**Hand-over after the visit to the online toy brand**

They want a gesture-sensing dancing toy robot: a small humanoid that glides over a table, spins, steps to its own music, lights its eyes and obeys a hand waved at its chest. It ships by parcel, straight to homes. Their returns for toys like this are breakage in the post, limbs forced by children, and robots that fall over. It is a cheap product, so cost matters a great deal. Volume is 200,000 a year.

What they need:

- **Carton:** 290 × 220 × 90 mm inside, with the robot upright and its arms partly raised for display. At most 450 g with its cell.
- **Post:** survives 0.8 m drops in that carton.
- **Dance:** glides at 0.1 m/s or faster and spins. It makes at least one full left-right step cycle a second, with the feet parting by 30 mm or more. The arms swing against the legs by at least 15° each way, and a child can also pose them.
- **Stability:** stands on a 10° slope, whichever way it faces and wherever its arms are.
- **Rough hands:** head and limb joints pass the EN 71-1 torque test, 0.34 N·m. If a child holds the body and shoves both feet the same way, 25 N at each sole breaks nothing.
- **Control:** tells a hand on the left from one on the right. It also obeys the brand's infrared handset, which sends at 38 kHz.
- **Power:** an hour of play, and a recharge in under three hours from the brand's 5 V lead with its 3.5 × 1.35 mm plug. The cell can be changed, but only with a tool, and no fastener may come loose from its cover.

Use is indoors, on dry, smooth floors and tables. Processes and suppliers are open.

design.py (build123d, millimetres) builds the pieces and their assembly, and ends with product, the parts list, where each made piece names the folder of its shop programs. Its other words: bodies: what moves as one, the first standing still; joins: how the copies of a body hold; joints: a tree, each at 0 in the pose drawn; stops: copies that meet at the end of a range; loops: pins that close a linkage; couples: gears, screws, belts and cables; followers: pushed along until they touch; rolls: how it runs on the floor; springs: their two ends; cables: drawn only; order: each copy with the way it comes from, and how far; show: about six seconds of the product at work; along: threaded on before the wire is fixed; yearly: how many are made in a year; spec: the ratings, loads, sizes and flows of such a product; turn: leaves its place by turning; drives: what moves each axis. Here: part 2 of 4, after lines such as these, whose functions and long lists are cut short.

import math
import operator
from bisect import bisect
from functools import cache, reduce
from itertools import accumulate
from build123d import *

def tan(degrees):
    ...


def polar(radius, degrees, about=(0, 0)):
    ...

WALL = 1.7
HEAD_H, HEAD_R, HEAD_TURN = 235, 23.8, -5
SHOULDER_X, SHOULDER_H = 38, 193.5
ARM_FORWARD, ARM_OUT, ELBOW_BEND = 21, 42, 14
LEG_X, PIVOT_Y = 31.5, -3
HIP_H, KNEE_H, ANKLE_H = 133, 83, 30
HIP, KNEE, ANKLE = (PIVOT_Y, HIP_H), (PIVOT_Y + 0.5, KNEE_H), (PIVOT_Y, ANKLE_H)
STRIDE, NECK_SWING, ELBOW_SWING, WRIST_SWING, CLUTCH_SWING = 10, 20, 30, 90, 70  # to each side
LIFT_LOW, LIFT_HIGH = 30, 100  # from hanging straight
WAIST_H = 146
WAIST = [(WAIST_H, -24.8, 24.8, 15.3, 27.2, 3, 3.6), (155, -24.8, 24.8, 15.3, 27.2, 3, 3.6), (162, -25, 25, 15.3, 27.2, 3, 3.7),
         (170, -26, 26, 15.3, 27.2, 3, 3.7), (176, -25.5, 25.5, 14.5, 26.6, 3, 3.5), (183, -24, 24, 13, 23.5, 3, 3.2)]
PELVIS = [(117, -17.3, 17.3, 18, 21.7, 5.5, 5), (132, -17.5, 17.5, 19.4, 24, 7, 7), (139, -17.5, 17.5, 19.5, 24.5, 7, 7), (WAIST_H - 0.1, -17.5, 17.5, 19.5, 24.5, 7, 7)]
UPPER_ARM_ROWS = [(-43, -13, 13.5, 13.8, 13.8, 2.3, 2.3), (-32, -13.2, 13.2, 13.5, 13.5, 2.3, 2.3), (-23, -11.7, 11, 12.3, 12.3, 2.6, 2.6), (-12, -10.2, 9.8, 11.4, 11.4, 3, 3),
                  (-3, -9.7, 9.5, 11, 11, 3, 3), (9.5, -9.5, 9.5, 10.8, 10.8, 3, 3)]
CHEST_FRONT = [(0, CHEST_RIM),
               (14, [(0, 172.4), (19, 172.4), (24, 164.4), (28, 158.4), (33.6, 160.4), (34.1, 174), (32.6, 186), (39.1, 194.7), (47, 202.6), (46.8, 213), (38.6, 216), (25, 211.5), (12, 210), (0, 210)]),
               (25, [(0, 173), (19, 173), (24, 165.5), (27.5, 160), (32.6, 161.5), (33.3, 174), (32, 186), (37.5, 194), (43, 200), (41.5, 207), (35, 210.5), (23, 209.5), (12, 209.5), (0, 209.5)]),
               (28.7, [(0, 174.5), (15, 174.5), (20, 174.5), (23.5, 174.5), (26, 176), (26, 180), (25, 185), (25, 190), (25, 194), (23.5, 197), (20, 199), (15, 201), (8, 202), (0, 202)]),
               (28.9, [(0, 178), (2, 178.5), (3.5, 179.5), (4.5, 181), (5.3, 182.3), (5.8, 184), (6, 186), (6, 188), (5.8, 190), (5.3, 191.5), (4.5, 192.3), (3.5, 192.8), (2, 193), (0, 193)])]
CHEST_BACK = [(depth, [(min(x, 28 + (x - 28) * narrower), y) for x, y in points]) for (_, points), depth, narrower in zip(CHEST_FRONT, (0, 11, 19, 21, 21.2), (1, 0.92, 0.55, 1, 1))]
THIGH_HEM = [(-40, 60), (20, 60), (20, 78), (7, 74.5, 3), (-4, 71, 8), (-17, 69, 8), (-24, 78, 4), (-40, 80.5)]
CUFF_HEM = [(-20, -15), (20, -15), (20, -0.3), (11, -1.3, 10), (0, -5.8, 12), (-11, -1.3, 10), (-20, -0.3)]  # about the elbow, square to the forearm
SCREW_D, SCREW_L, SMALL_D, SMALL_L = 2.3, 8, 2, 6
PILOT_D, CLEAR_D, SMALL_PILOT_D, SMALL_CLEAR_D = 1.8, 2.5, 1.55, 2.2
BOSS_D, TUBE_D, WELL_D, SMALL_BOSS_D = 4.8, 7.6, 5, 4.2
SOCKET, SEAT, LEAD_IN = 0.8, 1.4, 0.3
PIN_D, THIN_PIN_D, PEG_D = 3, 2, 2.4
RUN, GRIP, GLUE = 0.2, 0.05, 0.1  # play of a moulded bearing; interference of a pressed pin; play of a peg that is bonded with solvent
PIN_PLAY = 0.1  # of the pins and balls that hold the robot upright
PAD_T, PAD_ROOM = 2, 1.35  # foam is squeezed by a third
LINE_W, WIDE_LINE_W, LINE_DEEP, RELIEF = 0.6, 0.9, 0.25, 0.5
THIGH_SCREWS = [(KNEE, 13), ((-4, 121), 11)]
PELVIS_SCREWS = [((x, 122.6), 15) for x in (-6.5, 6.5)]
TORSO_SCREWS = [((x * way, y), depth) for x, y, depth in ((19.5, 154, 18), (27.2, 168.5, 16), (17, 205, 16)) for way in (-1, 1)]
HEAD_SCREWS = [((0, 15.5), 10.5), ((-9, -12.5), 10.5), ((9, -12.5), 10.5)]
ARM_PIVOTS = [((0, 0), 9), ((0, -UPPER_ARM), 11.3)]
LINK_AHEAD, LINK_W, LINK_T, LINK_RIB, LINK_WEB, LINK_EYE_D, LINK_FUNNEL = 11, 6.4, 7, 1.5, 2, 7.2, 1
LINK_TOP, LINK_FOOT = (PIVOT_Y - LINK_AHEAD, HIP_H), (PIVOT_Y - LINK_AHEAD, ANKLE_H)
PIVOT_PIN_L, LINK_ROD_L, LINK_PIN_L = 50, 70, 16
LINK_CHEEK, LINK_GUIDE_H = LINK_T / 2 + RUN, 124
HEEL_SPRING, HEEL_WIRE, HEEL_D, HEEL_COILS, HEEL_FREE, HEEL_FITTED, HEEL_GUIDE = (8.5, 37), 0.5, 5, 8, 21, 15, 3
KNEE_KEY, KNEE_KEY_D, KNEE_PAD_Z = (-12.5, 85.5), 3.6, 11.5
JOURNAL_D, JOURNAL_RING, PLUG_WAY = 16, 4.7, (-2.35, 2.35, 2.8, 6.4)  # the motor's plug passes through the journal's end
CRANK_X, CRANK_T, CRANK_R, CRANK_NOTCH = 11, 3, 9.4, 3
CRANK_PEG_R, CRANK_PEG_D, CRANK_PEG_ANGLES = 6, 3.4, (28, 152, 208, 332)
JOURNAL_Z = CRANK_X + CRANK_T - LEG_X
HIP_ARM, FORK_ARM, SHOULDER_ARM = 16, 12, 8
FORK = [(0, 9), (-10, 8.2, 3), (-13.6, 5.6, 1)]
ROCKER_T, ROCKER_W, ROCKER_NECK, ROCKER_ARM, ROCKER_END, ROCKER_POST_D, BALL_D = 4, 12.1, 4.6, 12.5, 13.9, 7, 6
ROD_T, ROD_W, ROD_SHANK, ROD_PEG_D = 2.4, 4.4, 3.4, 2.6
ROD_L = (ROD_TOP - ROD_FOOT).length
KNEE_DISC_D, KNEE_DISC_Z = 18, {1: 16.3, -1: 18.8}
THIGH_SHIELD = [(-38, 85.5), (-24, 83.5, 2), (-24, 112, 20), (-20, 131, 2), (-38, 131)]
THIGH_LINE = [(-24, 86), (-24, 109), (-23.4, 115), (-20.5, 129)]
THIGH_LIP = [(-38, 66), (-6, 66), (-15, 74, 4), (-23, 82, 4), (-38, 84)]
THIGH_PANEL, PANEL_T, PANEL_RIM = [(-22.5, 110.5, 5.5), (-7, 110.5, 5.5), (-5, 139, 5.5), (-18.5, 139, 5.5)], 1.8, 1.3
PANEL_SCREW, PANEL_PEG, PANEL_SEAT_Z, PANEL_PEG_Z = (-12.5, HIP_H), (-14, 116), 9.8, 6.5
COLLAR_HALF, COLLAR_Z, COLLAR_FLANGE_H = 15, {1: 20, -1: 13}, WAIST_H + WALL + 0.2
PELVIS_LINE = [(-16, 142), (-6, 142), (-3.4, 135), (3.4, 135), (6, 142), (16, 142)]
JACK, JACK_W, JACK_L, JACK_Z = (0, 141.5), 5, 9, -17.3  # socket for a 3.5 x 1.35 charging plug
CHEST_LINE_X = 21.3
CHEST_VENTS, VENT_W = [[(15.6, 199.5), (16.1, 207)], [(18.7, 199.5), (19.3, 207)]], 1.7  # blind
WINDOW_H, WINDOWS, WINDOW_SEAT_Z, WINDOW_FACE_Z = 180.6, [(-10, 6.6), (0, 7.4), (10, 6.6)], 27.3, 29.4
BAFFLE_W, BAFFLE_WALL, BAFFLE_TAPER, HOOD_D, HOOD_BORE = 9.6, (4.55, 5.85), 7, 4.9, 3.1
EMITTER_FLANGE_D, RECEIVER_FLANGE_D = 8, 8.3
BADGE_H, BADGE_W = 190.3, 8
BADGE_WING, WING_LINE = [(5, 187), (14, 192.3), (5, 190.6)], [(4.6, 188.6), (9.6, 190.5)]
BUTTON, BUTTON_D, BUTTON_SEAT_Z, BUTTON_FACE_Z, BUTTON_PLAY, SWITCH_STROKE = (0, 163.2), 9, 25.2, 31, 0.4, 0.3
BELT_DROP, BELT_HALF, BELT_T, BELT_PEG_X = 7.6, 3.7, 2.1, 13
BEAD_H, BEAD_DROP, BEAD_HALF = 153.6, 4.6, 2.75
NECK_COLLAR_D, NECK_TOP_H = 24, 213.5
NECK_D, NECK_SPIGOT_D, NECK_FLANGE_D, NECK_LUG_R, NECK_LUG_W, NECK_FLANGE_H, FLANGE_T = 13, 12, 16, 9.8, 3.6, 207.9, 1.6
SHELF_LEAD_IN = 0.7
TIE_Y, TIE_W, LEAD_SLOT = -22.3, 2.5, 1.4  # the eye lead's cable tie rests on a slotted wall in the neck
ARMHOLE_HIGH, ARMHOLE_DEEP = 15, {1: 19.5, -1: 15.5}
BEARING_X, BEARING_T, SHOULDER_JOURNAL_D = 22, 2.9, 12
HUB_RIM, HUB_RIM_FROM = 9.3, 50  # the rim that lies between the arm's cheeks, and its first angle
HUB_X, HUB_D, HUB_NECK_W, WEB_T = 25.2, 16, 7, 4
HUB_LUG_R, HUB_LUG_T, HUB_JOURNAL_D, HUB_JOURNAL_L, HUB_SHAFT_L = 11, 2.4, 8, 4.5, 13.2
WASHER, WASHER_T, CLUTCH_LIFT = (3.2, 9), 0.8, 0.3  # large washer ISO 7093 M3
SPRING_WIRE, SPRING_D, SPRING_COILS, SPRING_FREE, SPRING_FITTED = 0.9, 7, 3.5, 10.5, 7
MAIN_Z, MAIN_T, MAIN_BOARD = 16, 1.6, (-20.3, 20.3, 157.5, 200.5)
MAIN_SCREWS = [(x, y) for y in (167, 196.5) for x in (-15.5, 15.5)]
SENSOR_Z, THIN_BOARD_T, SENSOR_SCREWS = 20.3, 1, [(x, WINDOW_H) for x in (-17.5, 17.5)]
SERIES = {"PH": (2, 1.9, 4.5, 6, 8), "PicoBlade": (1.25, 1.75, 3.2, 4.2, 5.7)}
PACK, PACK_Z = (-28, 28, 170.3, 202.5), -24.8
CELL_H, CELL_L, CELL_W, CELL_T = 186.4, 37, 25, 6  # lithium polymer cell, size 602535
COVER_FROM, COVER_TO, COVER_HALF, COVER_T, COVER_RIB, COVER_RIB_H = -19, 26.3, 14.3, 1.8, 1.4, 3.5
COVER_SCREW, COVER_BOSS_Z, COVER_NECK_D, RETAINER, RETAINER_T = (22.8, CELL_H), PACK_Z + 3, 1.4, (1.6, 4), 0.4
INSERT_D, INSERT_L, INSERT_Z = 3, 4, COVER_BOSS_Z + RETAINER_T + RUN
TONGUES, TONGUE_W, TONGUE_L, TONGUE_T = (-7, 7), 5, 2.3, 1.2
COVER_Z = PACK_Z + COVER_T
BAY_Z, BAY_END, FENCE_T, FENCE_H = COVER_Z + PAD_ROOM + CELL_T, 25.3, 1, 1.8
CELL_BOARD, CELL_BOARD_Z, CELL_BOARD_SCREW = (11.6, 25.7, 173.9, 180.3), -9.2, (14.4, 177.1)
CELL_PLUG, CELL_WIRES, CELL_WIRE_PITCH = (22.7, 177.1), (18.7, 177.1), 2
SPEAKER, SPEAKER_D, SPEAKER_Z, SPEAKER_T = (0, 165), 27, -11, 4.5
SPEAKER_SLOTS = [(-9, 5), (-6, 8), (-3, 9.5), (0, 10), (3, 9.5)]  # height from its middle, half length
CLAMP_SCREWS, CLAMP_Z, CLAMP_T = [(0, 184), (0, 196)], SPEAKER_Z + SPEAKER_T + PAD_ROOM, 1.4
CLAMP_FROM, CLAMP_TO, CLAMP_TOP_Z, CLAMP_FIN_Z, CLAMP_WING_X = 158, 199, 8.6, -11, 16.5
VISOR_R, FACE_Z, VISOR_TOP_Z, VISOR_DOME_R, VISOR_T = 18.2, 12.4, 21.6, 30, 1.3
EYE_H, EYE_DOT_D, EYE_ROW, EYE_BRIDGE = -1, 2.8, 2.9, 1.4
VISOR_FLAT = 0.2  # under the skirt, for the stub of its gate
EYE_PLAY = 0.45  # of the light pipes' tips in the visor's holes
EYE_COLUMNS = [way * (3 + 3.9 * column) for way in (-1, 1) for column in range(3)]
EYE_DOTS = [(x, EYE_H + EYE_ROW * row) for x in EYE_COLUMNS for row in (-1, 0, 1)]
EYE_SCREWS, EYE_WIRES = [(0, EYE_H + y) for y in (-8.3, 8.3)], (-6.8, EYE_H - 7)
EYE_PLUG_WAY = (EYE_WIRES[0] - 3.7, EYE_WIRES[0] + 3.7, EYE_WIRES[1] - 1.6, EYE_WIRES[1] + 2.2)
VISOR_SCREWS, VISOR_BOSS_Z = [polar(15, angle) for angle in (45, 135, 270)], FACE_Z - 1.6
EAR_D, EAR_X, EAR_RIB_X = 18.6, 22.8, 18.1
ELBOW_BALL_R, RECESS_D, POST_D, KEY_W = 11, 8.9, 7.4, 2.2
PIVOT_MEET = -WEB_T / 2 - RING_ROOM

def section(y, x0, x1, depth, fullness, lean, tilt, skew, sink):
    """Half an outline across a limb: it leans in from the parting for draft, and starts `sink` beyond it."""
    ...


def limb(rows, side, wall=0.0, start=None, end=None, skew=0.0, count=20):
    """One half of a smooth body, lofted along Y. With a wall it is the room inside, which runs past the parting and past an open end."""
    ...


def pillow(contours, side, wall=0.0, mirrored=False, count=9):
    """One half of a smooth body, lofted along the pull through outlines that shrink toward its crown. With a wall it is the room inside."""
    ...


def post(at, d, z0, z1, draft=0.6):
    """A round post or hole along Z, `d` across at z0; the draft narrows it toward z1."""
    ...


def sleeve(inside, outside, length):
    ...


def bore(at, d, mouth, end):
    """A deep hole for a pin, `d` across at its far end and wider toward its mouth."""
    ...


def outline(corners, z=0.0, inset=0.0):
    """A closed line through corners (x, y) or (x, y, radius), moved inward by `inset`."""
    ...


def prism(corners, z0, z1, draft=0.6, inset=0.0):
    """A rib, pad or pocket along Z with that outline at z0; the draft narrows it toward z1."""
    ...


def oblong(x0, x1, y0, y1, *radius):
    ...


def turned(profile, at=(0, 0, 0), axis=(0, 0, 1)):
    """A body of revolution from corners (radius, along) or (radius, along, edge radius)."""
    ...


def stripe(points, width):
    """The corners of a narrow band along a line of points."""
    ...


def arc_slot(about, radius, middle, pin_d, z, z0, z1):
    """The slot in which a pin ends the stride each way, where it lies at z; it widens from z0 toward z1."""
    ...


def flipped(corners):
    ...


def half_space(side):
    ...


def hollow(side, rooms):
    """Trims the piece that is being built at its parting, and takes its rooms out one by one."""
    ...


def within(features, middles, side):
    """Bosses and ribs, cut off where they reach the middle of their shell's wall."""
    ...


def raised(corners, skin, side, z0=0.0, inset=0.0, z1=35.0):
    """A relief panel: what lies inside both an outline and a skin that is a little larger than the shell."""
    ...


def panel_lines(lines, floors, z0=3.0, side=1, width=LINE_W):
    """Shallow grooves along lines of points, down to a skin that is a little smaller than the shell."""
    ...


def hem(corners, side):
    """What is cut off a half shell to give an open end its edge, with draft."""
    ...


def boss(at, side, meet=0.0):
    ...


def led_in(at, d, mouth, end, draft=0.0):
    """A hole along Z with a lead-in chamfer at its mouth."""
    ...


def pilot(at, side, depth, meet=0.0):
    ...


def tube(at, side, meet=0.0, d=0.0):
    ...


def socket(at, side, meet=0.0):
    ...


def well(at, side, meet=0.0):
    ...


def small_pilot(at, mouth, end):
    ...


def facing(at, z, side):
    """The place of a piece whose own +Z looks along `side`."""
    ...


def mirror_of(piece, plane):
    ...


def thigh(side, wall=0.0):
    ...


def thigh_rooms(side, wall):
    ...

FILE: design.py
def thigh_pockets(side):
    """The link rod ends the stride in the inner half's slot."""
    if side > 0:
        return [hem(THIGH_HEM, side), post(PANEL_SCREW, TUBE_D + 0.1, PANEL_SEAT_Z, 20, -0.6), small_pilot(PANEL_SCREW, PANEL_SEAT_Z, LINK_CHEEK + 1), post(PANEL_PEG, PEG_D + 0.1, 8, 20, 0)]
    return [hem(THIGH_HEM, side), *(well(at, side) for at, _ in THIGH_SCREWS), arc_slot(HIP, LINK_AHEAD, 180, PIN_D, -10, -9, -20),
            bore(HIP, PIN_D + PIN_PLAY, -21, PIVOT_PIN_L / 2 + 0.2 - LEG_X), led_in(polar(JOURNAL_RING, 270, HIP), PILOT_D, JOURNAL_Z, JOURNAL_Z + 7, 0.6),
            Pos(*HIP) * prism(oblong(*PLUG_WAY, 0.5), JOURNAL_Z + 2, -21, -1)]


def link_guide():
    """A forked rib that holds the link's upper eye in line with the slot until the link rod is in."""
    x, half = LINK_TOP[0] + 0.1, LINK_W / 2 + RUN + 0.1
    return prism(oblong(-32, x + half + 1.8, LINK_GUIDE_H - 0.7, LINK_GUIDE_H + 0.7), 0, -20, -0.6).cut(prism(oblong(x - half, x + half, LINK_GUIDE_H - 2, LINK_GUIDE_H + 2), -LINK_CHEEK, 1, -10))


@cache
def thigh_half(side):
    """The outer half carries the silver panel; the inner one the hollow hip journal. Both clamp the shin at the knee."""
    face, rim = KNEE_DISC_Z[side], KNEE_DISC_D / 2
    with BuildPart() as half:
        add([thigh(side), raised(THIGH_SHIELD, thigh(side, -RELIEF), side), raised(THIGH_LIP, thigh(side, -RELIEF), side),
             turned([(0, 0), (rim + 1.1, 0), (rim + 0.8, face - 2.5), (rim - 0.2, face, 0.9), (rim - 2.2, face), (rim - 2.7, face - 0.6), (0, face - 0.6)], (*KNEE, 0), (0, 0, side))])
        if side < 0:
            add([post(HIP, JOURNAL_D + 2.8, -8, -13.7, 2), post(HIP, JOURNAL_D, -13.6, JOURNAL_Z, 1),
                 *(post(polar(CRANK_PEG_R, angle, HIP), CRANK_PEG_D, JOURNAL_Z, JOURNAL_Z - CRANK_T + 2 * RUN, 1) for angle in CRANK_PEG_ANGLES)])
        hollow(side, thigh_rooms(side, WALL))
        inside = [post(KNEE, 9.8, side * KNEE_PAD_Z, side * 20, -0.6), post(KNEE_KEY, KNEE_KEY_D + 1.6, side * KNEE_PAD_Z, side * 20, -0.6), post(KNEE_KEY, KNEE_KEY_D, side * 12, side * 9, 1),
                  *((boss if side > 0 else tube)(at, side) for at, _ in THIGH_SCREWS)]
        if side > 0:
            inside += [post(PANEL_SCREW, TUBE_D + 2.7, PANEL_SEAT_Z - SEAT, 20, -0.6), post(PANEL_SCREW, BOSS_D, LINK_CHEEK, PANEL_SEAT_Z, -0.6)]
        else:
            inside += [post(HIP, 5.2, -5, -20, -0.6), post(polar(JOURNAL_RING, 270, HIP), 4.6, JOURNAL_Z + 8.2, -20, -0.6), link_guide(),
                       prism(oblong(LINK_TOP[0] - 3.3, LINK_TOP[0] + 3.5, HIP_H - 5.4, HIP_H + 5.4, 2), -10, -20, -0.6)]
        add(within(inside, thigh_rooms(side, WALL / 2), side))
        add(panel_lines([THIGH_LINE], [thigh(side, LINE_DEEP)], 3, side, WIDE_LINE_W), mode=Mode.SUBTRACT)
        add([*thigh_pockets(side), *(pilot(at, side, depth) if side > 0 else socket(at, side) for at, depth in THIGH_SCREWS)], mode=Mode.SUBTRACT)
    return half.part


def make_left_outer_thigh():
    return thigh_half(1)


def make_left_inner_thigh():
    return thigh_half(-1)


def make_right_outer_thigh():
    return mirror_of(thigh_half(1), Plane.XY)


def make_right_inner_thigh():
    return mirror_of(thigh_half(-1), Plane.XY)


def panel_pockets():
    return [well(PANEL_SCREW, 1, PANEL_SEAT_Z - SOCKET)]


@cache
def make_left_thigh_panel():
    """It follows the thigh, and has a low rim round a sunk screw and a row of grooves."""
    with BuildPart() as panel:
        add(prism(THIGH_PANEL, 3, 20, 0.6))
        add(thigh(1, RELIEF - PANEL_T), mode=Mode.INTERSECT)
        add(raised(THIGH_PANEL, thigh(1, -PANEL_T), 1, 3, PANEL_RIM))
        add(thigh(1, -0.06), mode=Mode.SUBTRACT)
        add(within([post(PANEL_SCREW, TUBE_D - 0.1, PANEL_SEAT_Z, 20, -0.6), bore(PANEL_PEG, PEG_D - 0.1, 20, PANEL_PEG_Z)], [thigh(1, -PANEL_T / 2)], 1))
        add([*panel_pockets(), *panel_lines([[(-18.5, y), (-9.5, y)] for y in range(114, 128, 3)], [thigh(1, LINE_DEEP - PANEL_T)])], mode=Mode.SUBTRACT)
    return panel.part


def make_right_thigh_panel():
    return mirror_of(make_left_thigh_panel(), Plane.XY)


def make_parallel_link():
    """An H-section that bears 180 N before it buckles. Funnels lead the pins into its eyes."""
    length, groove, hole, face = HIP_H - ANKLE_H, LINK_W / 2 - LINK_RIB, (PIN_D + PIN_PLAY) / 2, LINK_T / 2
    with BuildPart() as link:
        add([prism(oblong(-LINK_W / 2, LINK_W / 2, 0, length), 0, face), *(post((0, y), LINK_EYE_D, 0, face) for y in (0, length))])
        add([prism(oblong(-groove, groove, LINK_EYE_D / 2, length - LINK_EYE_D / 2, 1), LINK_WEB / 2, face, -0.6),
             *(turned([(0, 0), (hole, 0), (hole, face - LINK_FUNNEL), (hole + LINK_FUNNEL, face), (0, face)], (0, y, 0)) for y in (0, length))], mode=Mode.SUBTRACT)
        mirror(about=Plane.XY)
    return link.part


def make_heel_spring():
    """The room that the coil takes when it is fitted."""
    return sleeve(HEEL_D - 2 * HEEL_WIRE, HEEL_D, HEEL_FITTED)


def make_hip_crank():
    """A double lever on the hip journal's four pegs, +X forward: the long arm works the push rod, the fork the rocker.
    The link rod passes through its slot, and the motor's leads lie in its notch."""
    jaw, root, tip = (BALL_D + PIN_PLAY) / 2, ROCKER_T / 2 + 0.5 - FORK_ARM, FORK[-1][0]
    with BuildPart() as crank:
        with BuildSketch():
            Circle(CRANK_R)
            add(Face(outline([(0, -5.4), (LINK_AHEAD + 1, -5.4, 3), (HIP_ARM + 2.6, -1.3, 2), (HIP_ARM + 2.6, 1.3, 2), (LINK_AHEAD + 1, 5.4, 3), (0, 5.4)])))
            prong = [*FORK, (tip, jaw + 0.6), (tip + 0.6, jaw), (root, jaw, 0.8)]
            add(Face(outline(prong + [(x, -y, *radius) for x, y, *radius in prong[::-1]])))
            SlotArc(Edge.make_circle(LINK_AHEAD, start_angle=-STRIDE - 1, end_angle=STRIDE + 1), PIN_D + RUN, mode=Mode.SUBTRACT)
            add(Face(outline(oblong(-CRANK_NOTCH / 2, CRANK_NOTCH / 2, PLUG_WAY[2] + 0.4, CRANK_R + 2, 1))), mode=Mode.SUBTRACT)
            for places, d in (([(0, 0)], PIN_D + PIN_PLAY), ([(HIP_ARM, 0)], ROD_PEG_D + RUN), ([(0, -JOURNAL_RING)], CLEAR_D),
                              ([polar(CRANK_PEG_R, angle) for angle in CRANK_PEG_ANGLES], CRANK_PEG_D + PIN_PLAY)):
                with Locations(*places):
                    Circle(d / 2, mode=Mode.SUBTRACT)
        extrude(amount=CRANK_T / 2, both=True)
    return crank.part


def make_rocker():
    """A see-saw with a ball for each crank's fork: one leg goes back when the other goes forward. It bears 25 N on each sole when both are pushed the same way."""
    flank = [(0.5 - ROCKER_ARM, ROCKER_NECK / 2), (2 - ROCKER_ARM, ROCKER_NECK / 2), (0, ROCKER_W / 2, 6), (ROCKER_ARM - 2, ROCKER_NECK / 2), (ROCKER_ARM - 0.5, ROCKER_NECK / 2)]
    with BuildPart() as rocker:
        with Locations((-ROCKER_ARM, 0), (ROCKER_ARM, 0)):
            Sphere(BALL_D / 2)
        Box(2 * ROCKER_END, ROCKER_W, ROCKER_T, mode=Mode.INTERSECT)
        extrude(Face(outline(flank + [(x, -y, *radius) for x, y, *radius in flank[::-1]])), ROCKER_T / 2, both=True)
        add([led_in((0, 0), ROCKER_POST_D + PIN_PLAY, side * ROCKER_T / 2, 0) for side in (1, -1)], mode=Mode.SUBTRACT)
    return rocker.part


def make_push_rod():
    with BuildPart() as rod:
        with BuildSketch():
            with Locations((0, (ROD_W - ROD_SHANK) / 2 - 0.05)):  # the shank stands forward, clear of the link rod
                Rectangle(ROD_L, ROD_SHANK)
            with Locations((-ROD_L / 2, 0), (ROD_L / 2, 0)):
                Circle(ROD_W / 2)
        extrude(amount=-ROD_T)
        with BuildSketch():
            with Locations((-ROD_L / 2, 0), (ROD_L / 2, 0)):
                Circle(ROD_PEG_D / 2)
        extrude(amount=CRANK_T)
        chamfer(rod.edges().group_by(Axis.Z)[-1], 0.3)
    return rod.part


# ---------------------------------------------------------------- pelvis
@cache
def pelvis(side, wall=0.0):
    return limb(PELVIS, side, wall, start=(8, "flat"), count=16)


def pelvis_rooms(side, wall):
    """The room under the top wall, and the way up through the collar."""
    return [pelvis(side, wall).cut(prism(oblong(-25, 25, WAIST_H - 0.1 - wall, 155), -side * 2, side * 30, -1)),
            prism(oblong(wall - COLLAR_HALF, COLLAR_HALF - wall, WAIST_H - 4, WAIST_H + 8), -side, side * (COLLAR_Z[side] - wall))]


def pelvis_notches(side):
    """Half bearings for the hip journals; in front of them, slots for the link rod and room for the cranks' tips."""
    notches = [turned([(0, -22), (JOURNAL_D / 2 + RUN / 2, -20), (JOURNAL_D / 2 + RUN / 2, 20), (0, 22)], (0, HIP_H, 0), (1, 0, 0))]
    if side > 0:
        notches += [prism(oblong(-20, 20, HIP_H - PIN_D / 2 - 0.03, HIP_H + PIN_D / 2 + 0.03), LINK_AHEAD + PIN_D / 2 + 0.03, 0, -0.55)]
        notches += [prism(oblong(way * 9, way * (CRANK_X + CRANK_T + 2 * RUN), HIP_H - 5.2, HIP_H + 5.2), 0, HIP_ARM + 2.6 + RUN, 0.55) for way in (-1, 1)]
    return notches


def pelvis_pockets(side):
    return [*(well(at, side) for at, _ in PELVIS_SCREWS), post(JACK, 3.9, JACK_Z, -25, 0)] if side < 0 else []


def square(at, size, *radius):
    return oblong(at[0] - size / 2, at[0] + size / 2, at[1] - size / 2, at[1] + size / 2, *radius)


ROCKER_SEAT_Z, ROCKER_POST_Z = (-FORK_ARM + way * (ROCKER_T + RUN) / 2 for way in (-1, 1))


def pelvis_half(side):
    cheek = CRANK_X + CRANK_T + RUN + 0.1
    with BuildPart() as half:
        add([pelvis(side), prism(oblong(-COLLAR_HALF, COLLAR_HALF, WAIST_H - 2, COLLAR_FLANGE_H + FLANGE_T), 0, side * COLLAR_Z[side]),
             prism(oblong(-COLLAR_HALF - 3, COLLAR_HALF + 3, COLLAR_FLANGE_H, COLLAR_FLANGE_H + FLANGE_T), 0, side * 9)])
        hollow(side, pelvis_rooms(side, WALL))
        inside = [*(prism(oblong(way * cheek, way * 20, HIP_H - 9.5, WAIST_H - 1), 0, side * 30, -0.55) for way in (-1, 1)),
                  *((boss if side > 0 else tube)(at, side) for at, _ in PELVIS_SCREWS)]
        if side > 0:  # a T-shaped rib that backs the charging socket
            inside += [prism(oblong(-half_w, half_w, JACK[1] + low, JACK[1] + high), JACK_Z + JACK_L + 0.05, 30, -0.55) for half_w, low, high in ((0.8, 0, 3), (3, -0.5, 0.9))]
        else:  # the rocker's post between two ribs, and the socket's sleeve
            inside += [post((0, HIP_H), ROCKER_POST_D + 2, ROCKER_SEAT_Z, -30, -0.6), post((0, HIP_H), ROCKER_POST_D, ROCKER_SEAT_Z, ROCKER_POST_Z, 0.55),
                       *(prism(oblong(way * 2.6, way * 3.8, 123, JACK[1]), ROCKER_SEAT_Z, -30, -0.6) for way in (-1, 1)), prism(square(JACK, JACK_W + 2.6), ROCKER_SEAT_Z, -30, -0.6)]
        add(within(inside, [pelvis(side, WALL / 2).cut(prism(oblong(-25, 25, WAIST_H - 1.1, 155), -side * 2, side * 30, -1))], side))
        cuts = [*pelvis_notches(side), *pelvis_pockets(side), *(pilot(at, side, depth) if side > 0 else socket(at, side) for at, depth in PELVIS_SCREWS)]
        if side > 0:
            cuts += panel_lines([PELVIS_LINE], [pelvis(side, LINE_DEEP)], 12)
        else:
            cuts += [led_in((0, HIP_H), PILOT_D, ROCKER_POST_Z, -18, 0.6), prism(square(JACK, JACK_W + 0.06), JACK_Z, -12, -0.55)]
        add(cuts, mode=Mode.SUBTRACT)
    return half.part


def make_pelvis_front():
    return pelvis_half(1)


def make_pelvis_back():
    return pelvis_half(-1)


# ---------------------------------------------------------------- torso
@cache
def waist(side, wall=0.0):
    return limb(WAIST, side, wall, start=(2.5, "flat"), count=22)


@cache
def chest(side, wall=0.0):
    return pillow(CHEST_FRONT if side > 0 else CHEST_BACK, side, wall, mirrored=True)


def about_neck(profile, height=0.0):
    return turned(profile, (0, -height, 0), (0, 1, 0))


@cache
def torso_bodies(side, wall=0.0):
    """Waist, chest with its shoulder wings, neck collar and, on the back, the pack over the cell."""
    radius = NECK_COLLAR_D / 2 - wall
    top = NECK_FLANGE_H + FLANGE_T + WALL - wall if wall else NECK_TOP_H
    bodies = [waist(side, wall), chest(side, wall), about_neck([(0, 203 - wall), (radius, 203 - wall), (radius, top - 0.05), (2, top + 0.15), (0, top + 0.15)])]
    if side < 0:
        bodies += [Solid.make_loft([outline(oblong(*PACK, 6), -11 + wall, wall - 0.9), outline(oblong(*PACK, 6), PACK_Z + wall, wall)], ruled=True)]
    return bodies


def torso_notches(side):
    """Ways for the neck, the arms with their bearings, and the pelvis. Chamfers on the shelf lead the neck's foam washer in."""
    spigot, shelf, reach = (NECK_SPIGOT_D + RUN) / 2, NECK_FLANGE_H - PAD_ROOM, NECK_PAD_D / 2 + 0.5
    ramp = Face(Wire.make_polygon([(-reach, shelf - SHELF_LEAD_IN, 0), (-reach, shelf, 0), (-reach, shelf, side * SHELF_LEAD_IN)]))
    neck = about_neck([(0, 204), (spigot, 204), (spigot, shelf - SHELF_LEAD_IN), (spigot + SHELF_LEAD_IN, shelf), (NECK_D / 2 + RUN / 2, NECK_FLANGE_H),
                       (NECK_D / 2 + RUN / 2, NECK_TOP_H - 1.7), (NECK_COLLAR_D / 2 - 1, NECK_TOP_H - 0.1), (NECK_COLLAR_D / 2 - 1, NECK_TOP_H + 0.5), (2, NECK_TOP_H + 1.5), (0, NECK_TOP_H + 1.5)])
    notches = [neck, Solid.extrude(ramp, (2 * reach, 0, 0)), prism(oblong(-COLLAR_HALF - 0.15, COLLAR_HALF + 0.15, WAIST_H - 3, WAIST_H + WALL + 0.9), 0, side * (COLLAR_Z[side] - side * PIVOT_Y + 0.15), 0.55)]
    for way in (-1, 1):
        mouth = Plane((way * (HUB_X + 0.3), SHOULDER_H - 0.5, 0), x_dir=(0, 0, 1), z_dir=(way, 0, 0))
        notches += [Solid.extrude(Face(Wire([Edge.make_ellipse(ARMHOLE_DEEP[side], ARMHOLE_HIGH, mouth)])), (way * 45, 0, 0)),
                    Solid.make_cylinder((SHOULDER_JOURNAL_D + RUN) / 2, BEARING_T + 2, Plane((way * (BEARING_X - 1), SHOULDER_H, 0), z_dir=(way, 0, 0)))]
    return notches


def arch(x, top=BUTTON[1], drop=BELT_DROP):
    """The height of the belt, or of the bead under it."""
    return top - drop * abs(x / 26) ** 1.7


def band(side, top, drop, half_width, less=0.0):
    """A rounded band, lofted round one half of the waist and rising toward its middle."""
    _, x0, x1, low, high, full_low, full_high = WAIST[2]
    path = section(0, x0, x1, *((high, full_high) if side > 0 else (-low, full_low)), tan(1.6), 0, 0, 1).edges().filter_by(GeomType.BSPLINE)[0]
    profile, outlines = [(-2, 1.04), (0.3, 1), (1.5, 0.72), (BELT_T, 0), (1.5, -0.72), (0.3, -1), (-2, -1.04)], []
    for k in range(17):
        spot, out = path.position_at(k / 16), path.tangent_at(k / 16).cross(Vector(0, -side, 0))
        points = [Vector(p.X, arch(p.X, top, drop) + half_width * up, p.Z) for far, up in profile for p in [spot + out * (far - less)]]
        outlines.append(Wire([Edge.make_spline(points), Edge.make_line(points[-1], points[0])]))
    return Solid.make_loft(outlines)


BELT_PEGS = [(x, arch(x)) for x in (-BELT_PEG_X, BELT_PEG_X)]
BAY = oblong(-CELL_L / 2 - 0.5, BAY_END, CELL_H - CELL_W / 2 - 0.3, CELL_H + CELL_W / 2 + 0.3, 0.6)
COVER = [(COVER_FROM, CELL_H - COVER_HALF, 1.2), (COVER_TO, CELL_H - COVER_HALF, 4), (COVER_TO, CELL_H + COVER_HALF, 4), (COVER_FROM, CELL_H + COVER_HALF, 1.2)]
ROD_GUIDE_X = CRANK_X - ROD_T - 2 * RUN


def torso_pockets(side):
    if side > 0:
        return [*(post((x, WINDOW_H), d + 0.1, WINDOW_SEAT_Z, 35, 0) for x, d in WINDOWS), post(BUTTON, BUTTON_D + 0.4, BUTTON_SEAT_Z, 35, 0),
                *(post(at, PEG_D + GLUE, 22, 35, 0) for at in BELT_PEGS)]
    pitch, over, width, *_ = SERIES["PH"]
    half_x, half_y = (width + RUN) / 2, pitch + (over + RUN) / 2
    end = CELL_L / 2 + 0.6
    lug = prism([(end, CELL_H - 3.1, 2), (30, CELL_H - 3.1), (30, CELL_H + 3.1), (end, CELL_H + 3.1, 2)], COVER_BOSS_Z, BAY_Z + 1, -0.6)
    fence = prism(oblong(end + 0.1, end + 0.1 + FENCE_T, PACK[2], CELL_H), BAY_Z - FENCE_H, BAY_Z + 1, -1)  # between the cell and its plug
    return [prism(BAY, BAY_Z, -30, -0.6).cut(lug, fence), prism(COVER, COVER_Z + COVER_RIB_H, -30, -0.6, -0.1).cut(lug),
            post(COVER_SCREW, RETAINER[1] + RUN, COVER_BOSS_Z, INSERT_Z, 0), led_in(COVER_SCREW, INSERT_D, INSERT_Z, INSERT_Z + INSERT_L + 1, 0.6),
            prism(oblong(CELL_PLUG[0] - half_x, CELL_PLUG[0] + half_x, CELL_PLUG[1] - half_y, CELL_PLUG[1] + half_y), BAY_Z + 2, BAY_Z, 0)]


def torso_ribs(side):
    """What both halves have: shoulder bearing walls, the shelf under the neck with its stops, and the closing screws."""
    stop = NECK_LUG_R * math.sin(math.radians(NECK_SWING)) + NECK_LUG_W / 2 * math.cos(math.radians(NECK_SWING))
    shelf = NECK_FLANGE_H - PAD_ROOM
    return [*(prism(oblong(way * (BEARING_X + 0.05), way * (BEARING_X + BEARING_T), SHOULDER_H - 13, 216), 0, side * 35, -0.55) for way in (-1, 1)),
            prism(oblong(-11.5, 11.5, shelf - 1.4, shelf - 0.05), 0, side * 35, -0.55),
            *(prism(oblong(way * 7.3, way * 11.5, shelf - 0.5, 211), side * stop, side * 35, 0) for way in (-1, 1)),
            *((boss if side > 0 else tube)(at, side) for at, _ in TORSO_SCREWS)]


def arm_stops(side):
    """Ribs in the armholes. The hub's lug meets them, so that a forced arm never loads its push rod with more than the clutch's friction"""
    start = HUB_D / 2 + 0.6
    low = SHOULDER_H - start / tan(CLUTCH_SWING) + WEB_T / 2 / math.sin(math.radians(CLUTCH_SWING))
    ribs = [prism(oblong(way * (BEARING_X + 2), way * (HUB_X + HUB_LUG_T), low, low + 3), side * start, side * 35, -0.55) for way in (-1, 1)]
    return within(ribs, torso_bodies(side, WALL / 2), side)


def rod_guides():
    """Ribs that keep the lower pegs of the push rods in their cranks."""
    return [prism(oblong(way * (ROD_GUIDE_X - 1.4), way * ROD_GUIDE_X, 151.5, 156), 9, 35, -0.55) for way in (-1, 1)]


def window_seat():
    """A recess for the baffle and the windows' flanges. It narrows toward the front, where the chest curves in under it."""
    half = (EMITTER_FLANGE_D + RUN) / 2
    return [prism(oblong(-14.2, 14.2, WINDOW_H - half, WINDOW_H + half, 3.8), WINDOW_SEAT_Z, 22, -BAFFLE_TAPER - 1), post((0, WINDOW_H), RECEIVER_FLANGE_D + RUN, WINDOW_SEAT_Z, 22, -BAFFLE_TAPER - 1)]

def make_torso_front():
    with BuildPart() as front:
        add(torso_bodies(1))
        add(band(1, BEAD_H, BEAD_DROP, BEAD_HALF))
        add([prism(square((0, BADGE_H), BADGE_W, 2), 27.5, 29.9, 8), *(raised(corners, chest(1, -RELIEF), 1, 20) for corners in (BADGE_WING, flipped(BADGE_WING))),
             *(post((x, WINDOW_H), d + 2.9, 27.5, WINDOW_FACE_Z + 0.1, 15) for x, d in WINDOWS)])
        hollow(1, torso_bodies(1, WALL))
        webs = [prism(stripe([(x, y), (x - math.copysign(3.6, x), y - 2.3)], 3.2), 0.2, 35, -0.55) for (x, y), _ in TORSO_SCREWS[2:4]]  # tie the middle bosses to the wall
        add(within([*torso_ribs(1), *webs, post(BUTTON, BUTTON_D + 4, BUTTON_SEAT_Z, 35),
                    *(post(at, SMALL_BOSS_D, MAIN_Z + MAIN_T, 35, -0.6) for at in MAIN_SCREWS), *(post(at, SMALL_BOSS_D, SENSOR_Z + THIN_BOARD_T, 35, -0.6) for at in SENSOR_SCREWS),
                    *rod_guides()], torso_bodies(1, WALL / 2), 1))
        add([*torso_notches(1), *torso_pockets(1), *(pilot(at, 1, depth) for at, depth in TORSO_SCREWS),
             *(small_pilot(at, MAIN_Z + MAIN_T, MAIN_Z + SMALL_L + 0.6) for at in MAIN_SCREWS), *(small_pilot(at, SENSOR_Z + THIN_BOARD_T, SENSOR_Z + SMALL_L + 0.5) for at in SENSOR_SCREWS),
             *window_seat(), prism(square((0, BADGE_H), BADGE_W - 2.2, 1.2), 29.5, 31, 0),
             *panel_lines([[(x, 161.5), (x, 214)] for x in (-CHEST_LINE_X, CHEST_LINE_X)], [waist(1, LINE_DEEP), chest(1, LINE_DEEP)]),
             *panel_lines([*CHEST_VENTS, *map(flipped, CHEST_VENTS)], [chest(1, RELIEF)], 15, width=VENT_W), *panel_lines([WING_LINE, flipped(WING_LINE)], [chest(1, -0.1)], 20)], mode=Mode.SUBTRACT)
        add(arm_stops(1))
    return front.part


def make_torso_back():
    """With the cell's bay, in whose floor the cell's socket stands, a recess for its cover, the speaker's seat and its slots"""
    seat, floor = SPEAKER_D / 2, BAY_Z + 1.5
    slots = [prism(oblong(-half, half, SPEAKER[1] + dy - 0.7, SPEAKER[1] + dy + 0.7, 0.65), SPEAKER_Z - 1, -30, 0) for dy, half in SPEAKER_SLOTS]
    catches = [prism(oblong(COVER_FROM - TONGUE_L - RUN, COVER_FROM + RUN, CELL_H + y - TONGUE_W / 2 - RUN, CELL_H + y + TONGUE_W / 2 + RUN), PACK_Z + WALL, floor + 0.5, -0.55) for y in TONGUES]
    with BuildPart() as back:
        add(torso_bodies(-1))
        add(band(-1, BEAD_H - BEAD_DROP + 0.3, 0, BEAD_HALF))
        hollow(-1, torso_bodies(-1, WALL))
        add(within([*torso_ribs(-1), prism(oblong(BAY[0][0] - 1.3, PACK[1], PACK[2], BAY[2][1] + 1.3, 1.5), floor, -30, -0.6),
                    prism(oblong(BAY[0][0] - 1.5, PACK[1], PACK[2], PACK[3], 1.5), COVER_Z + COVER_RIB_H + 1.4, -30, -0.6),
                    turned([(seat + 0.15, SPEAKER_Z + 2), (seat + 1.4, SPEAKER_Z + 2), (seat + 1.9, -30), (seat - 1.7, -30), (seat - 1.2, SPEAKER_Z), (seat + 0.1, SPEAKER_Z)], (*SPEAKER, 0)),
                    *(post(at, SMALL_BOSS_D, CLAMP_Z, floor, -0.6) for at in CLAMP_SCREWS), post(CELL_BOARD_SCREW, SMALL_BOSS_D, CELL_BOARD_Z, floor, -0.6)], torso_bodies(-1, WALL / 2), -1))
        add(torso_notches(-1), mode=Mode.SUBTRACT)
        add(arm_stops(-1))
        add([*torso_pockets(-1), *slots, *catches, *(cut(at, -1) for at, _ in TORSO_SCREWS for cut in (socket, well)),
             *(small_pilot(at, CLAMP_Z, floor + 1) for at in CLAMP_SCREWS), small_pilot(CELL_BOARD_SCREW, CELL_BOARD_Z, CELL_BOARD_Z - 4.9)], mode=Mode.SUBTRACT)
    return back.part


@cache
def belt_blank():
    """The belt with its two seams and the ring of the button, before its back is fitted to the torso."""
    with BuildPart() as blank:
        add([band(1, BUTTON[1], BELT_DROP, BELT_HALF), turned([(0, 26), (6.5, 26), (6.2, 30.2, 0.9), (0, 30.2)], (*BUTTON, 0))])
        seams = panel_lines([[(x, BEAD_H - 1), (x, BUTTON[1])] for x in (-CHEST_LINE_X, CHEST_LINE_X)], [band(1, BUTTON[1], BELT_DROP, BELT_HALF + 0.01, LINE_DEEP), waist(1, -0.3)], 15)
        add([half_space(-1), post(BUTTON, BUTTON_D + 0.4, 20, 35, 0), *seams], mode=Mode.SUBTRACT)
    return blank.part


def belt_backing():
    return [waist(1, -0.06), chest(1, -0.1)]


def belt_pegs():
    return [post(at, PEG_D, 24, 27.8, 0) for at in BELT_PEGS]


def make_belt():
    with BuildPart() as belt:
        add(belt_blank())
        add(belt_backing(), mode=Mode.SUBTRACT)
        add(belt_pegs())
    return belt.part


SWITCH_Z, SWITCH_H = MAIN_Z + MAIN_T, 5  # tactile switch 6 x 6 x 5


def make_button():
    """A cap with a flange behind the wall. Its stem stands clear of the switch by more than their tolerances."""
    rim, top = BUTTON_D / 2, BUTTON_FACE_Z
    with BuildPart() as button:
        with BuildSketch(Plane.XZ) as cap:
            Polygon((0, SWITCH_Z + SWITCH_H + BUTTON_PLAY), (1.2, SWITCH_Z + SWITCH_H + BUTTON_PLAY), (1.3, top - 1.5), (rim - 1.4, top - 1.5), (rim - 1.3, BUTTON_SEAT_Z - 1.1), (rim + 1.3, BUTTON_SEAT_Z - 1.1),
                    (rim + 1.3, BUTTON_SEAT_Z), (rim + 0.05, BUTTON_SEAT_Z), (rim - 0.05, top - 0.2), (0, top), align=None)
            fillet(cap.vertices().sort_by(Axis.Y)[-2], 1)
        revolve(axis=Axis.Z)
    return button.part


def window(d, flange_d):
    """An infrared-passing cap, held by its flange."""
    rim, top = d / 2, WINDOW_FACE_Z
    with BuildPart() as cap:
        with BuildSketch(Plane.XZ):
            Polygon((0, top - 1.2), (rim - 1.15, top - 1.2), (rim - 1.1, WINDOW_SEAT_Z - 1), (flange_d / 2, WINDOW_SEAT_Z - 1), (flange_d / 2, WINDOW_SEAT_Z), (rim, WINDOW_SEAT_Z),
                    (rim - 0.05, top - 0.3), (0, top), align=None)
        revolve(axis=Axis.Z)
    return cap.part


def make_emitter_window():
    return window(WINDOWS[0][1], EMITTER_FLANGE_D)


def make_receiver_window():
    return window(WINDOWS[1][1], RECEIVER_FLANGE_D)


HOOD_Z = WINDOW_FACE_Z - 1.3


def make_baffle():
    """It keeps the emitters' light from the receiver: walls between the windows' flanges reach the chest, and a hood stands in the receiver's cap.
    Its ears slip over the sensor board's bosses."""
    board, top = SENSOR_Z + THIN_BOARD_T, WINDOW_SEAT_Z - 1
    with BuildPart() as baffle:
        with BuildSketch(Plane.XY.offset(board)):
            RectangleRounded(2 * SENSOR_SCREWS[1][0] + 7.2, BAFFLE_W, 4)
        extrude(amount=1.2)
        add([prism(oblong(-14.4, 14.4, -4.7, 4.7, 4), board, top, BAFFLE_TAPER), post((0, 0), HOOD_D, top, HOOD_Z, 0),
             *(prism(oblong(way * BAFFLE_WALL[0], way * BAFFLE_WALL[1], -3.9, 3.9), top, WINDOW_SEAT_Z, 0) for way in (-1, 1))])
        add([*(post((x, 0), 6, board, top, 11) for x, _ in WINDOWS[::2]), prism(oblong(-4.6, 4.6, -3.6, 3.6, 1), board, top - 0.9, BAFFLE_TAPER - 2), post((0, 0), HOOD_BORE, board, HOOD_Z, 0),
             *(post((x, 0), SMALL_BOSS_D + 0.2, board, board + 1.2, 0) for x, _ in SENSOR_SCREWS)], mode=Mode.SUBTRACT)
    return baffle.part


def clamp_channel():
    return prism(oblong(CLAMP_T - ROD_GUIDE_X, ROD_GUIDE_X - CLAMP_T, CLAMP_FROM - 2, CLAMP_TO + 2), CLAMP_TOP_Z, CLAMP_Z + CLAMP_T, 0.55)


def make_speaker_clamp():
    """A channel for the slack of the leads. Its floor presses on the speaker, its sides and fins keep the push rods on their cranks,
    and its wings hold the arms in the back until the chest is on"""
    side = ROD_GUIDE_X - 0.15
    with BuildPart() as clamp:
        add(prism(oblong(-ROD_GUIDE_X, ROD_GUIDE_X, CLAMP_FROM, CLAMP_TO), CLAMP_TOP_Z, CLAMP_Z, 0.55))
        add([prism(oblong(-CLAMP_WING_X, CLAMP_WING_X, SHOULDER_H - 4, SHOULDER_H + 4, 1.5), CLAMP_TOP_Z, CLAMP_TOP_Z - CLAMP_T, 0),
             *(prism(oblong(way * (side - CLAMP_T), way * side, SHOULDER_H - 5, SHOULDER_H + 5), CLAMP_Z, CLAMP_FIN_Z, 0.55) for way in (-1, 1))])
        add([clamp_channel(), *(post(at, SMALL_CLEAR_D, CLAMP_Z, CLAMP_Z + CLAMP_T, 0) for at in CLAMP_SCREWS)], mode=Mode.SUBTRACT)
    return clamp.part


COVER_SEAT_Z = PACK_Z + 1.7


def make_cell_cover():
    """A ribbed door, sunk flush. Two tongues hook under the pack's rim; a retaining washer on the neck of its one screw keeps that screw in it"""
    with BuildPart() as cover:
        extrude(Face(outline(COVER, PACK_Z)), COVER_T, dir=(0, 0, 1))
        chamfer(cover.faces().sort_by(Axis.Z)[0].edges(), 0.3)
        add([post(COVER_SCREW, 6.4, COVER_Z, COVER_BOSS_Z, 0),
             *(prism(oblong(COVER_FROM + 1.5, COVER_TO - 4.5, CELL_H + way * (COVER_HALF - COVER_RIB), CELL_H + way * COVER_HALF), COVER_Z, COVER_Z + COVER_RIB_H) for way in (-1, 1)),
             *(prism(oblong(COVER_FROM - TONGUE_L, COVER_FROM + 2.5, CELL_H + y - TONGUE_W / 2, CELL_H + y + TONGUE_W / 2, 0.8), COVER_Z, COVER_Z + TONGUE_T, 5) for y in TONGUES)])
        with Locations(facing(COVER_SCREW, PACK_Z, -1)):
            CounterBoreHole(SMALL_CLEAR_D / 2, 2.2, COVER_SEAT_Z - PACK_Z)
    return cover.part


CELL_PAD, SPEAKER_PAD, PAD_R, NECK_PAD_D, NECK_PAD_HOLE = (22, 20), (12, 6), 2, 16.6, NECK_SPIGOT_D + RUN


def foam_pad(size):
    with BuildPart() as pad:
        with BuildSketch():
            RectangleRounded(*size, PAD_R)
        extrude(amount=PAD_T)
    return pad.part


def make_cell_pad():
    return foam_pad(CELL_PAD)


def make_speaker_pad():
    return foam_pad(SPEAKER_PAD)


def make_neck_pad():
    """Its friction holds the head where it is turned."""
    with BuildPart() as pad:
        with BuildSketch():
            Circle(NECK_PAD_D / 2)
            Circle(NECK_PAD_HOLE / 2, mode=Mode.SUBTRACT)
        extrude(amount=PAD_T)
    return pad.part


# ---------------------------------------------------------------- head
def ball(radius):
    return Solid.make_sphere(radius)


def head_notches():
    """Holes for the ears, and the way for the eye leads down the neck."""
    ears = [turned([(0, EAR_RIB_X - 2.5), (7, EAR_RIB_X - 2.5), (7, EAR_RIB_X + 0.5), (EAR_D / 2 + 0.05, EAR_RIB_X + 0.5), (EAR_D / 2 + 0.05, 25), (0, 26)], axis=(way, 0, 0)) for way in (-1, 1)]
    return [*ears, about_neck([(0, 202), (NECK_SPIGOT_D / 2 - 1.6, 203), (NECK_SPIGOT_D / 2 - 1.6, 217), (0, 217)], HEAD_H)]


def head_pockets(side):
    if side < 0:
        return [well(at, side) for at, _ in HEAD_SCREWS]
    return [post((0, 0), 2 * VISOR_R + 0.55, FACE_Z, 30, -0.6), prism(oblong(*EYE_PLUG_WAY, 0.5), 8, FACE_Z, 0),
            *(post(at, d, z, FACE_Z, 0) for at in VISOR_SCREWS for d, z in ((SMALL_BOSS_D + 2 * RUN, VISOR_BOSS_Z), (SMALL_CLEAR_D, 8))), *(small_pilot(at, FACE_Z, 7) for at in EYE_SCREWS)]


def head_half(side):
    flange, top, foot = NECK_FLANGE_D / 2, NECK_FLANGE_H + FLANGE_T, NECK_FLANGE_H - PAD_ROOM - 1.6
    with BuildPart() as half:
        Sphere(HEAD_R)
        add([about_neck([(0, foot - 0.1), (NECK_SPIGOT_D / 2, foot), (NECK_SPIGOT_D / 2, NECK_FLANGE_H), (flange, NECK_FLANGE_H + 0.03), (flange, top - 0.03),
                         (NECK_D / 2, top), (NECK_D / 2, 214), (0, 214)], HEAD_H),
             *(prism(oblong(way * NECK_D / 2, way * NECK_LUG_R, NECK_FLANGE_H + 0.1 - HEAD_H, top - 0.15 - HEAD_H), 0, side * NECK_LUG_W / 2, 0) for way in (-1, 1))])
        hollow(side, [ball(HEAD_R - WALL)])
        inside = [*(prism(oblong(way * (EAR_RIB_X - 1.3), way * (EAR_RIB_X - 0.05), -18, 18), 0, side * 25, -0.55) for way in (-1, 1)), *((boss if side > 0 else tube)(at, side) for at, _ in HEAD_SCREWS)]
        if side > 0:  # the wall behind the visor
            inside += [post((0, 0), 50, FACE_Z - WALL, 30), *(post(at, SMALL_BOSS_D, 6, FACE_Z, -0.6) for at in EYE_SCREWS), *(post(at, TUBE_D, VISOR_BOSS_Z - SEAT, FACE_Z, 0) for at in VISOR_SCREWS)]
        add(within(inside, [ball(HEAD_R - WALL / 2)], side))
        add([*head_notches(), *head_pockets(side), *(pilot(at, side, depth) if side > 0 else socket(at, side) for at, depth in HEAD_SCREWS)], mode=Mode.SUBTRACT)
        add(prism(oblong(-5, 5, TIE_Y - 1.5, TIE_Y - 0.05), side * LEAD_SLOT / 2, side * 5, -0.55) & about_neck([(0, 205), (5, 205), (5, 215), (0, 215)], HEAD_H))
        if side > 0:
            add(panel_lines([[(way * 19.7, -11), (way * 19.7, -1)] for way in (-1, 1)], [ball(HEAD_R - LINE_DEEP)]), mode=Mode.SUBTRACT)
    return half.part


def make_head_front():
    return head_half(1)


def make_head_back():
    return head_half(-1)


def dome_height(radius, wall=0.0):
    return VISOR_TOP_Z - VISOR_DOME_R + math.sqrt((VISOR_DOME_R - wall) ** 2 - radius ** 2)


def visor_body(wall=0.0):
    edge = VISOR_R - 0.05 - wall
    with BuildPart() as body:
        with BuildSketch(Plane.XZ) as half:
            with BuildLine():
                Polyline((0, VISOR_TOP_Z - wall), (0, FACE_Z - wall), (edge + 0.05, FACE_Z - wall), (edge, dome_height(edge, wall)))
                RadiusArc((edge, dome_height(edge, wall)), (0, VISOR_TOP_Z - wall), -VISOR_DOME_R + wall)
            make_face()
            fillet(half.vertices().sort_by(Axis.Y)[-2], 2 - wall)
        revolve(axis=Axis.Z)
    return body.part


def eye_columns(z0, z1, draft, play=0.0):
    """Three dots that run into each other, for each column of an eye."""
    half = (EYE_BRIDGE - play) / 2
    return [*(post(at, EYE_DOT_D - play, z0, z1, draft) for at in EYE_DOTS), *(prism(oblong(x - half, x + half, EYE_H - EYE_ROW, EYE_H + EYE_ROW), z0, z1, draft) for x in EYE_COLUMNS)]


def make_visor():
    with BuildPart() as visor:
        add(visor_body())
        add([visor_body(VISOR_T), *eye_columns(16, 25, 0), prism(oblong(-5, 5, -VISOR_R - 1, VISOR_FLAT - VISOR_R), FACE_Z, VISOR_TOP_Z, -1)], mode=Mode.SUBTRACT)
        add(within([post(at, SMALL_BOSS_D, VISOR_BOSS_Z, VISOR_TOP_Z, -0.6) for at in VISOR_SCREWS], [visor_body(VISOR_T / 2), post((0, 0), 2 * VISOR_R, 0, FACE_Z, 0)], 1))
        add([small_pilot(at, VISOR_BOSS_Z, VISOR_BOSS_Z - SEAT + SMALL_L + 0.5) for at in VISOR_SCREWS], mode=Mode.SUBTRACT)
    return visor.part


LENS_Z, LENS_T = FACE_Z + THIN_BOARD_T + 1.1, 1.1
EYE_BOARD = [(x, EYE_H + y, 1.5) for x, y in ((-13.3, -5), (-8.5, -10.5), (4, -11), (13.3, -5), (13.3, 5), (4, 11), (-4, 11), (-13.3, 5))]


def make_eye_lens():
    """A light pipe over each lamp ends in its hole in the visor."""
    with BuildPart() as lens:
        with BuildSketch(Plane.XY.offset(LENS_Z)):
            with Locations((0, EYE_H)):
                RectangleRounded(25.5, 9.5, 1.5)
                SlotCenterToCenter(EYE_SCREWS[1][1] - EYE_SCREWS[0][1], 5, rotation=90)
        extrude(amount=LENS_T)
        add(eye_columns(VISOR_TOP_Z, LENS_Z + LENS_T, -0.55, EYE_PLAY))
        add(visor_body(), mode=Mode.INTERSECT)
        add([post(at, 4.6, FACE_Z + THIN_BOARD_T, LENS_Z, 0) for at in EYE_SCREWS])
        with Locations(*[(*at, LENS_Z + LENS_T) for at in EYE_SCREWS]):
            Hole(SMALL_CLEAR_D / 2)
    return lens.part


def make_ear():
    """A cap; its flange lies between the head's wall and a rib."""
    rim = EAR_D / 2 - 0.05
    with BuildPart() as ear:
        with BuildSketch(Plane.XZ) as cap:
            Polygon((0, EAR_X - 1.5), (rim - 1.5, EAR_X - 1.7), (rim - 1.4, EAR_RIB_X + 0.1), (rim + 1, EAR_RIB_X + 0.1), (rim + 1, EAR_RIB_X + 1.35), (rim, EAR_RIB_X + 1.35),
                    (rim - 0.05, EAR_X - 0.3), (0, EAR_X), align=None)
            fillet(cap.vertices().sort_by(Axis.Y)[-2], 0.6)
        revolve(axis=Axis.Z)
    return ear.part


# ---------------------------------------------------------------- shoulder
SPRING_FOOT = HUB_X - HUB_SHAFT_L
CLUTCH_FLOOR = SPRING_FOOT + SPRING_FITTED


def fan(about, first, last, half_width, near, far):
    """The corners of what a bar sweeps when it turns from one angle to another."""
    def beside(angle, radius, way):
        return polar(half_width, angle + 90 * way, polar(radius, angle, about))

    return [beside(first, near, -1), beside(first, far, -1), polar(far * 1.4, (first + last) / 2, about), beside(last, far, 1), beside(last, near, 1)]


def make_shoulder_crank():
    """A cup that turns in the torso, Z outward and +X backward. The hub's journal turns in its outer end, the clutch spring lies in its inner one, and the push rod works its lever.
    A pulled arm brings the washer up against a ledge."""
    journal, seat, washer, ledge = SHOULDER_JOURNAL_D / 2, (HUB_JOURNAL_D + RUN) / 2, WASHER[1] / 2 + RUN, SPRING_FOOT + CLUTCH_LIFT
    hole, bottom = BOSS_D / 2 + RUN, HUB_X - HUB_JOURNAL_L - CLUTCH_LIFT
    with BuildPart() as crank:
        with BuildSketch(Plane.XZ):
            Polygon((washer, CRANK_X), (journal + 0.95, CRANK_X), (journal + 0.8, BEARING_X - RUN), (journal, BEARING_X - RUN), (journal - 0.03, HUB_X),
                    (seat + 0.6, HUB_X), (seat, HUB_X - 0.6), (seat - 0.04, bottom), (hole, bottom), (hole, CLUTCH_FLOOR),
                    (SPRING_D / 2 + 0.2, CLUTCH_FLOOR), (SPRING_D / 2 + 0.3, ledge), (washer, ledge), align=None)
        revolve(axis=Axis.Z)
        with BuildSketch(Plane.XY.offset(CRANK_X)):
            add(Face(outline([(5, -3.8), (SHOULDER_ARM + 2.8, -2.4, 2.2), (SHOULDER_ARM + 2.8, 2.4, 2.2), (5, 3.8)])))
        extrude(amount=CRANK_T)
        add(led_in((SHOULDER_ARM, 0), ROD_PEG_D + RUN, CRANK_X, CRANK_X + CRANK_T), mode=Mode.SUBTRACT)
    return crank.part


def make_shoulder_hub():
    """Built about the lift hinge: a web for the upper arm, a friction disc with a stop lug, a journal that carries the arm, and a shaft that the spring draws into the crank."""
    face, journal = HUB_X - SHOULDER_X, HUB_JOURNAL_D / 2
    with BuildPart() as hub:
        with BuildSketch():
            Circle(HUB_RIM)
            Polygon((0, 0), polar(15, HUB_RIM_FROM), (0, 20), (-15, 0), align=None, mode=Mode.INTERSECT)
            Circle(6.3)
            with Locations((face / 2 + 0.5, 0)):
                Rectangle(-face - 1, HUB_NECK_W)
            Circle((BOSS_D + RUN) / 2, mode=Mode.SUBTRACT)
        extrude(amount=WEB_T / 2, both=True)
        add(turned([(PILOT_D / 2, -HUB_SHAFT_L), (BOSS_D / 2 - 0.09, -HUB_SHAFT_L), (BOSS_D / 2, -HUB_JOURNAL_L), (journal - 0.45, -HUB_JOURNAL_L), (journal - 0.04, 0.4 - HUB_JOURNAL_L),
                    (journal, 0, 0.6), (HUB_D / 2, 0), (HUB_D / 2, 2, 0.5), (0, 2.5), (0, -0.8), (PILOT_D / 2 - 0.12, -0.8)], (face, 0, 0), (1, 0, 0)))
        add(prism(oblong(face, face + HUB_LUG_T, -HUB_LUG_R, 2 - HUB_D / 2), -WEB_T / 2, WEB_T / 2, 0))
    return hub.part


def make_clutch_spring():
    """The room that the coil takes when it is fitted and presses with 29 N."""
    return sleeve(SPRING_D - 2 * SPRING_WIRE, SPRING_D, SPRING_FITTED)


# ---------------------------------------------------------------- arm
ELBOW = ARM_PIVOTS[1][0]


def at_elbow(corners):
    return [(*polar(math.hypot(x, y), math.degrees(math.atan2(y, x)) - ELBOW_BEND, ELBOW), *radius) for x, y, *radius in corners]


@cache
def upper_arm(side, wall=0.0):
    return limb(UPPER_ARM_ROWS, side, wall, end=(9.5, "barrel"), count=18)


def upper_arm_notches(side):
    """The hub swings in this slot, whose inner end stops the arm on its way down."""
    inner_end = fan((0, 0), 90, 180 - LIFT_LOW, HUB_NECK_W / 2, 5, 14)[3:]
    return [prism([(6, -5.8), (14, -5.8), (14, 14), (-8, 14), *inner_end], 0, side * (WEB_T / 2 + RUN), 0)]


def lift_stop():
    """A rib that the hub's rim meets when the arm is fully raised."""
    angle = HUB_RIM_FROM - LIFT_HIGH
    near, far = polar(6.8, angle), polar(14, angle)
    return [near, polar(KEY_W, angle - 90, near), polar(KEY_W, angle - 90, far), far]


def upper_arm_pockets(side):
    return [hem(at_elbow(CUFF_HEM), side), *(well(at, side, PIVOT_MEET) for at, _ in ARM_PIVOTS if side < 0)]


@cache
def upper_arm_half(side):
    """Its two screws are the lift and elbow hinges; each squeezes a rubber ring against the web that turns on it."""
    cuff = at_elbow([(-20, -12), (20, -12), *((x, y + 4.2, *radius) for x, y, *radius in CUFF_HEM[2:])])
    with BuildPart() as half:
        add([upper_arm(side), raised(cuff, upper_arm(side, -0.7), side)])
        hollow(side, [upper_arm(side, WALL), *upper_arm_notches(side)])
        if side > 0:
            inside = [*(post(at, POST_D, WEB_T / 2, 25, -0.6) for at, _ in ARM_PIVOTS), *(post(at, BOSS_D, WEB_T / 2, PIVOT_MEET - SOCKET, 0.55) for at, _ in ARM_PIVOTS),
                      prism(lift_stop(), 0, 25, -0.55), prism(at_elbow(oblong(-KEY_W / 2, KEY_W / 2, 3, ELBOW_BALL_R - 1)), WEB_T / 2 + 0.3, 25, -0.6)]
        else:
            inside = [tube(at, side, -PIVOT_MEET * side, TUBE_D + 0.4) for at, _ in ARM_PIVOTS]
        add(within(inside, [upper_arm(side, WALL / 2)], side))
        add([*upper_arm_pockets(side), *(pilot(at, side, depth, PIVOT_MEET) if side > 0 else socket(at, side, PIVOT_MEET) for at, depth in ARM_PIVOTS)], mode=Mode.SUBTRACT)
        if side > 0:
            add(panel_lines([[(3.5, -8), (4, -17), (6, -27)]], [upper_arm(side, LINE_DEEP)]), mode=Mode.SUBTRACT)
    return half.part


def make_left_upper_arm_front():
    return upper_arm_half(1)


def make_left_upper_arm_back():
    return upper_arm_half(-1)


def make_right_upper_arm_front():
    return mirror_of(upper_arm_half(1), Plane.YZ)


def make_right_upper_arm_back():
    return mirror_of(upper_arm_half(-1), Plane.YZ)
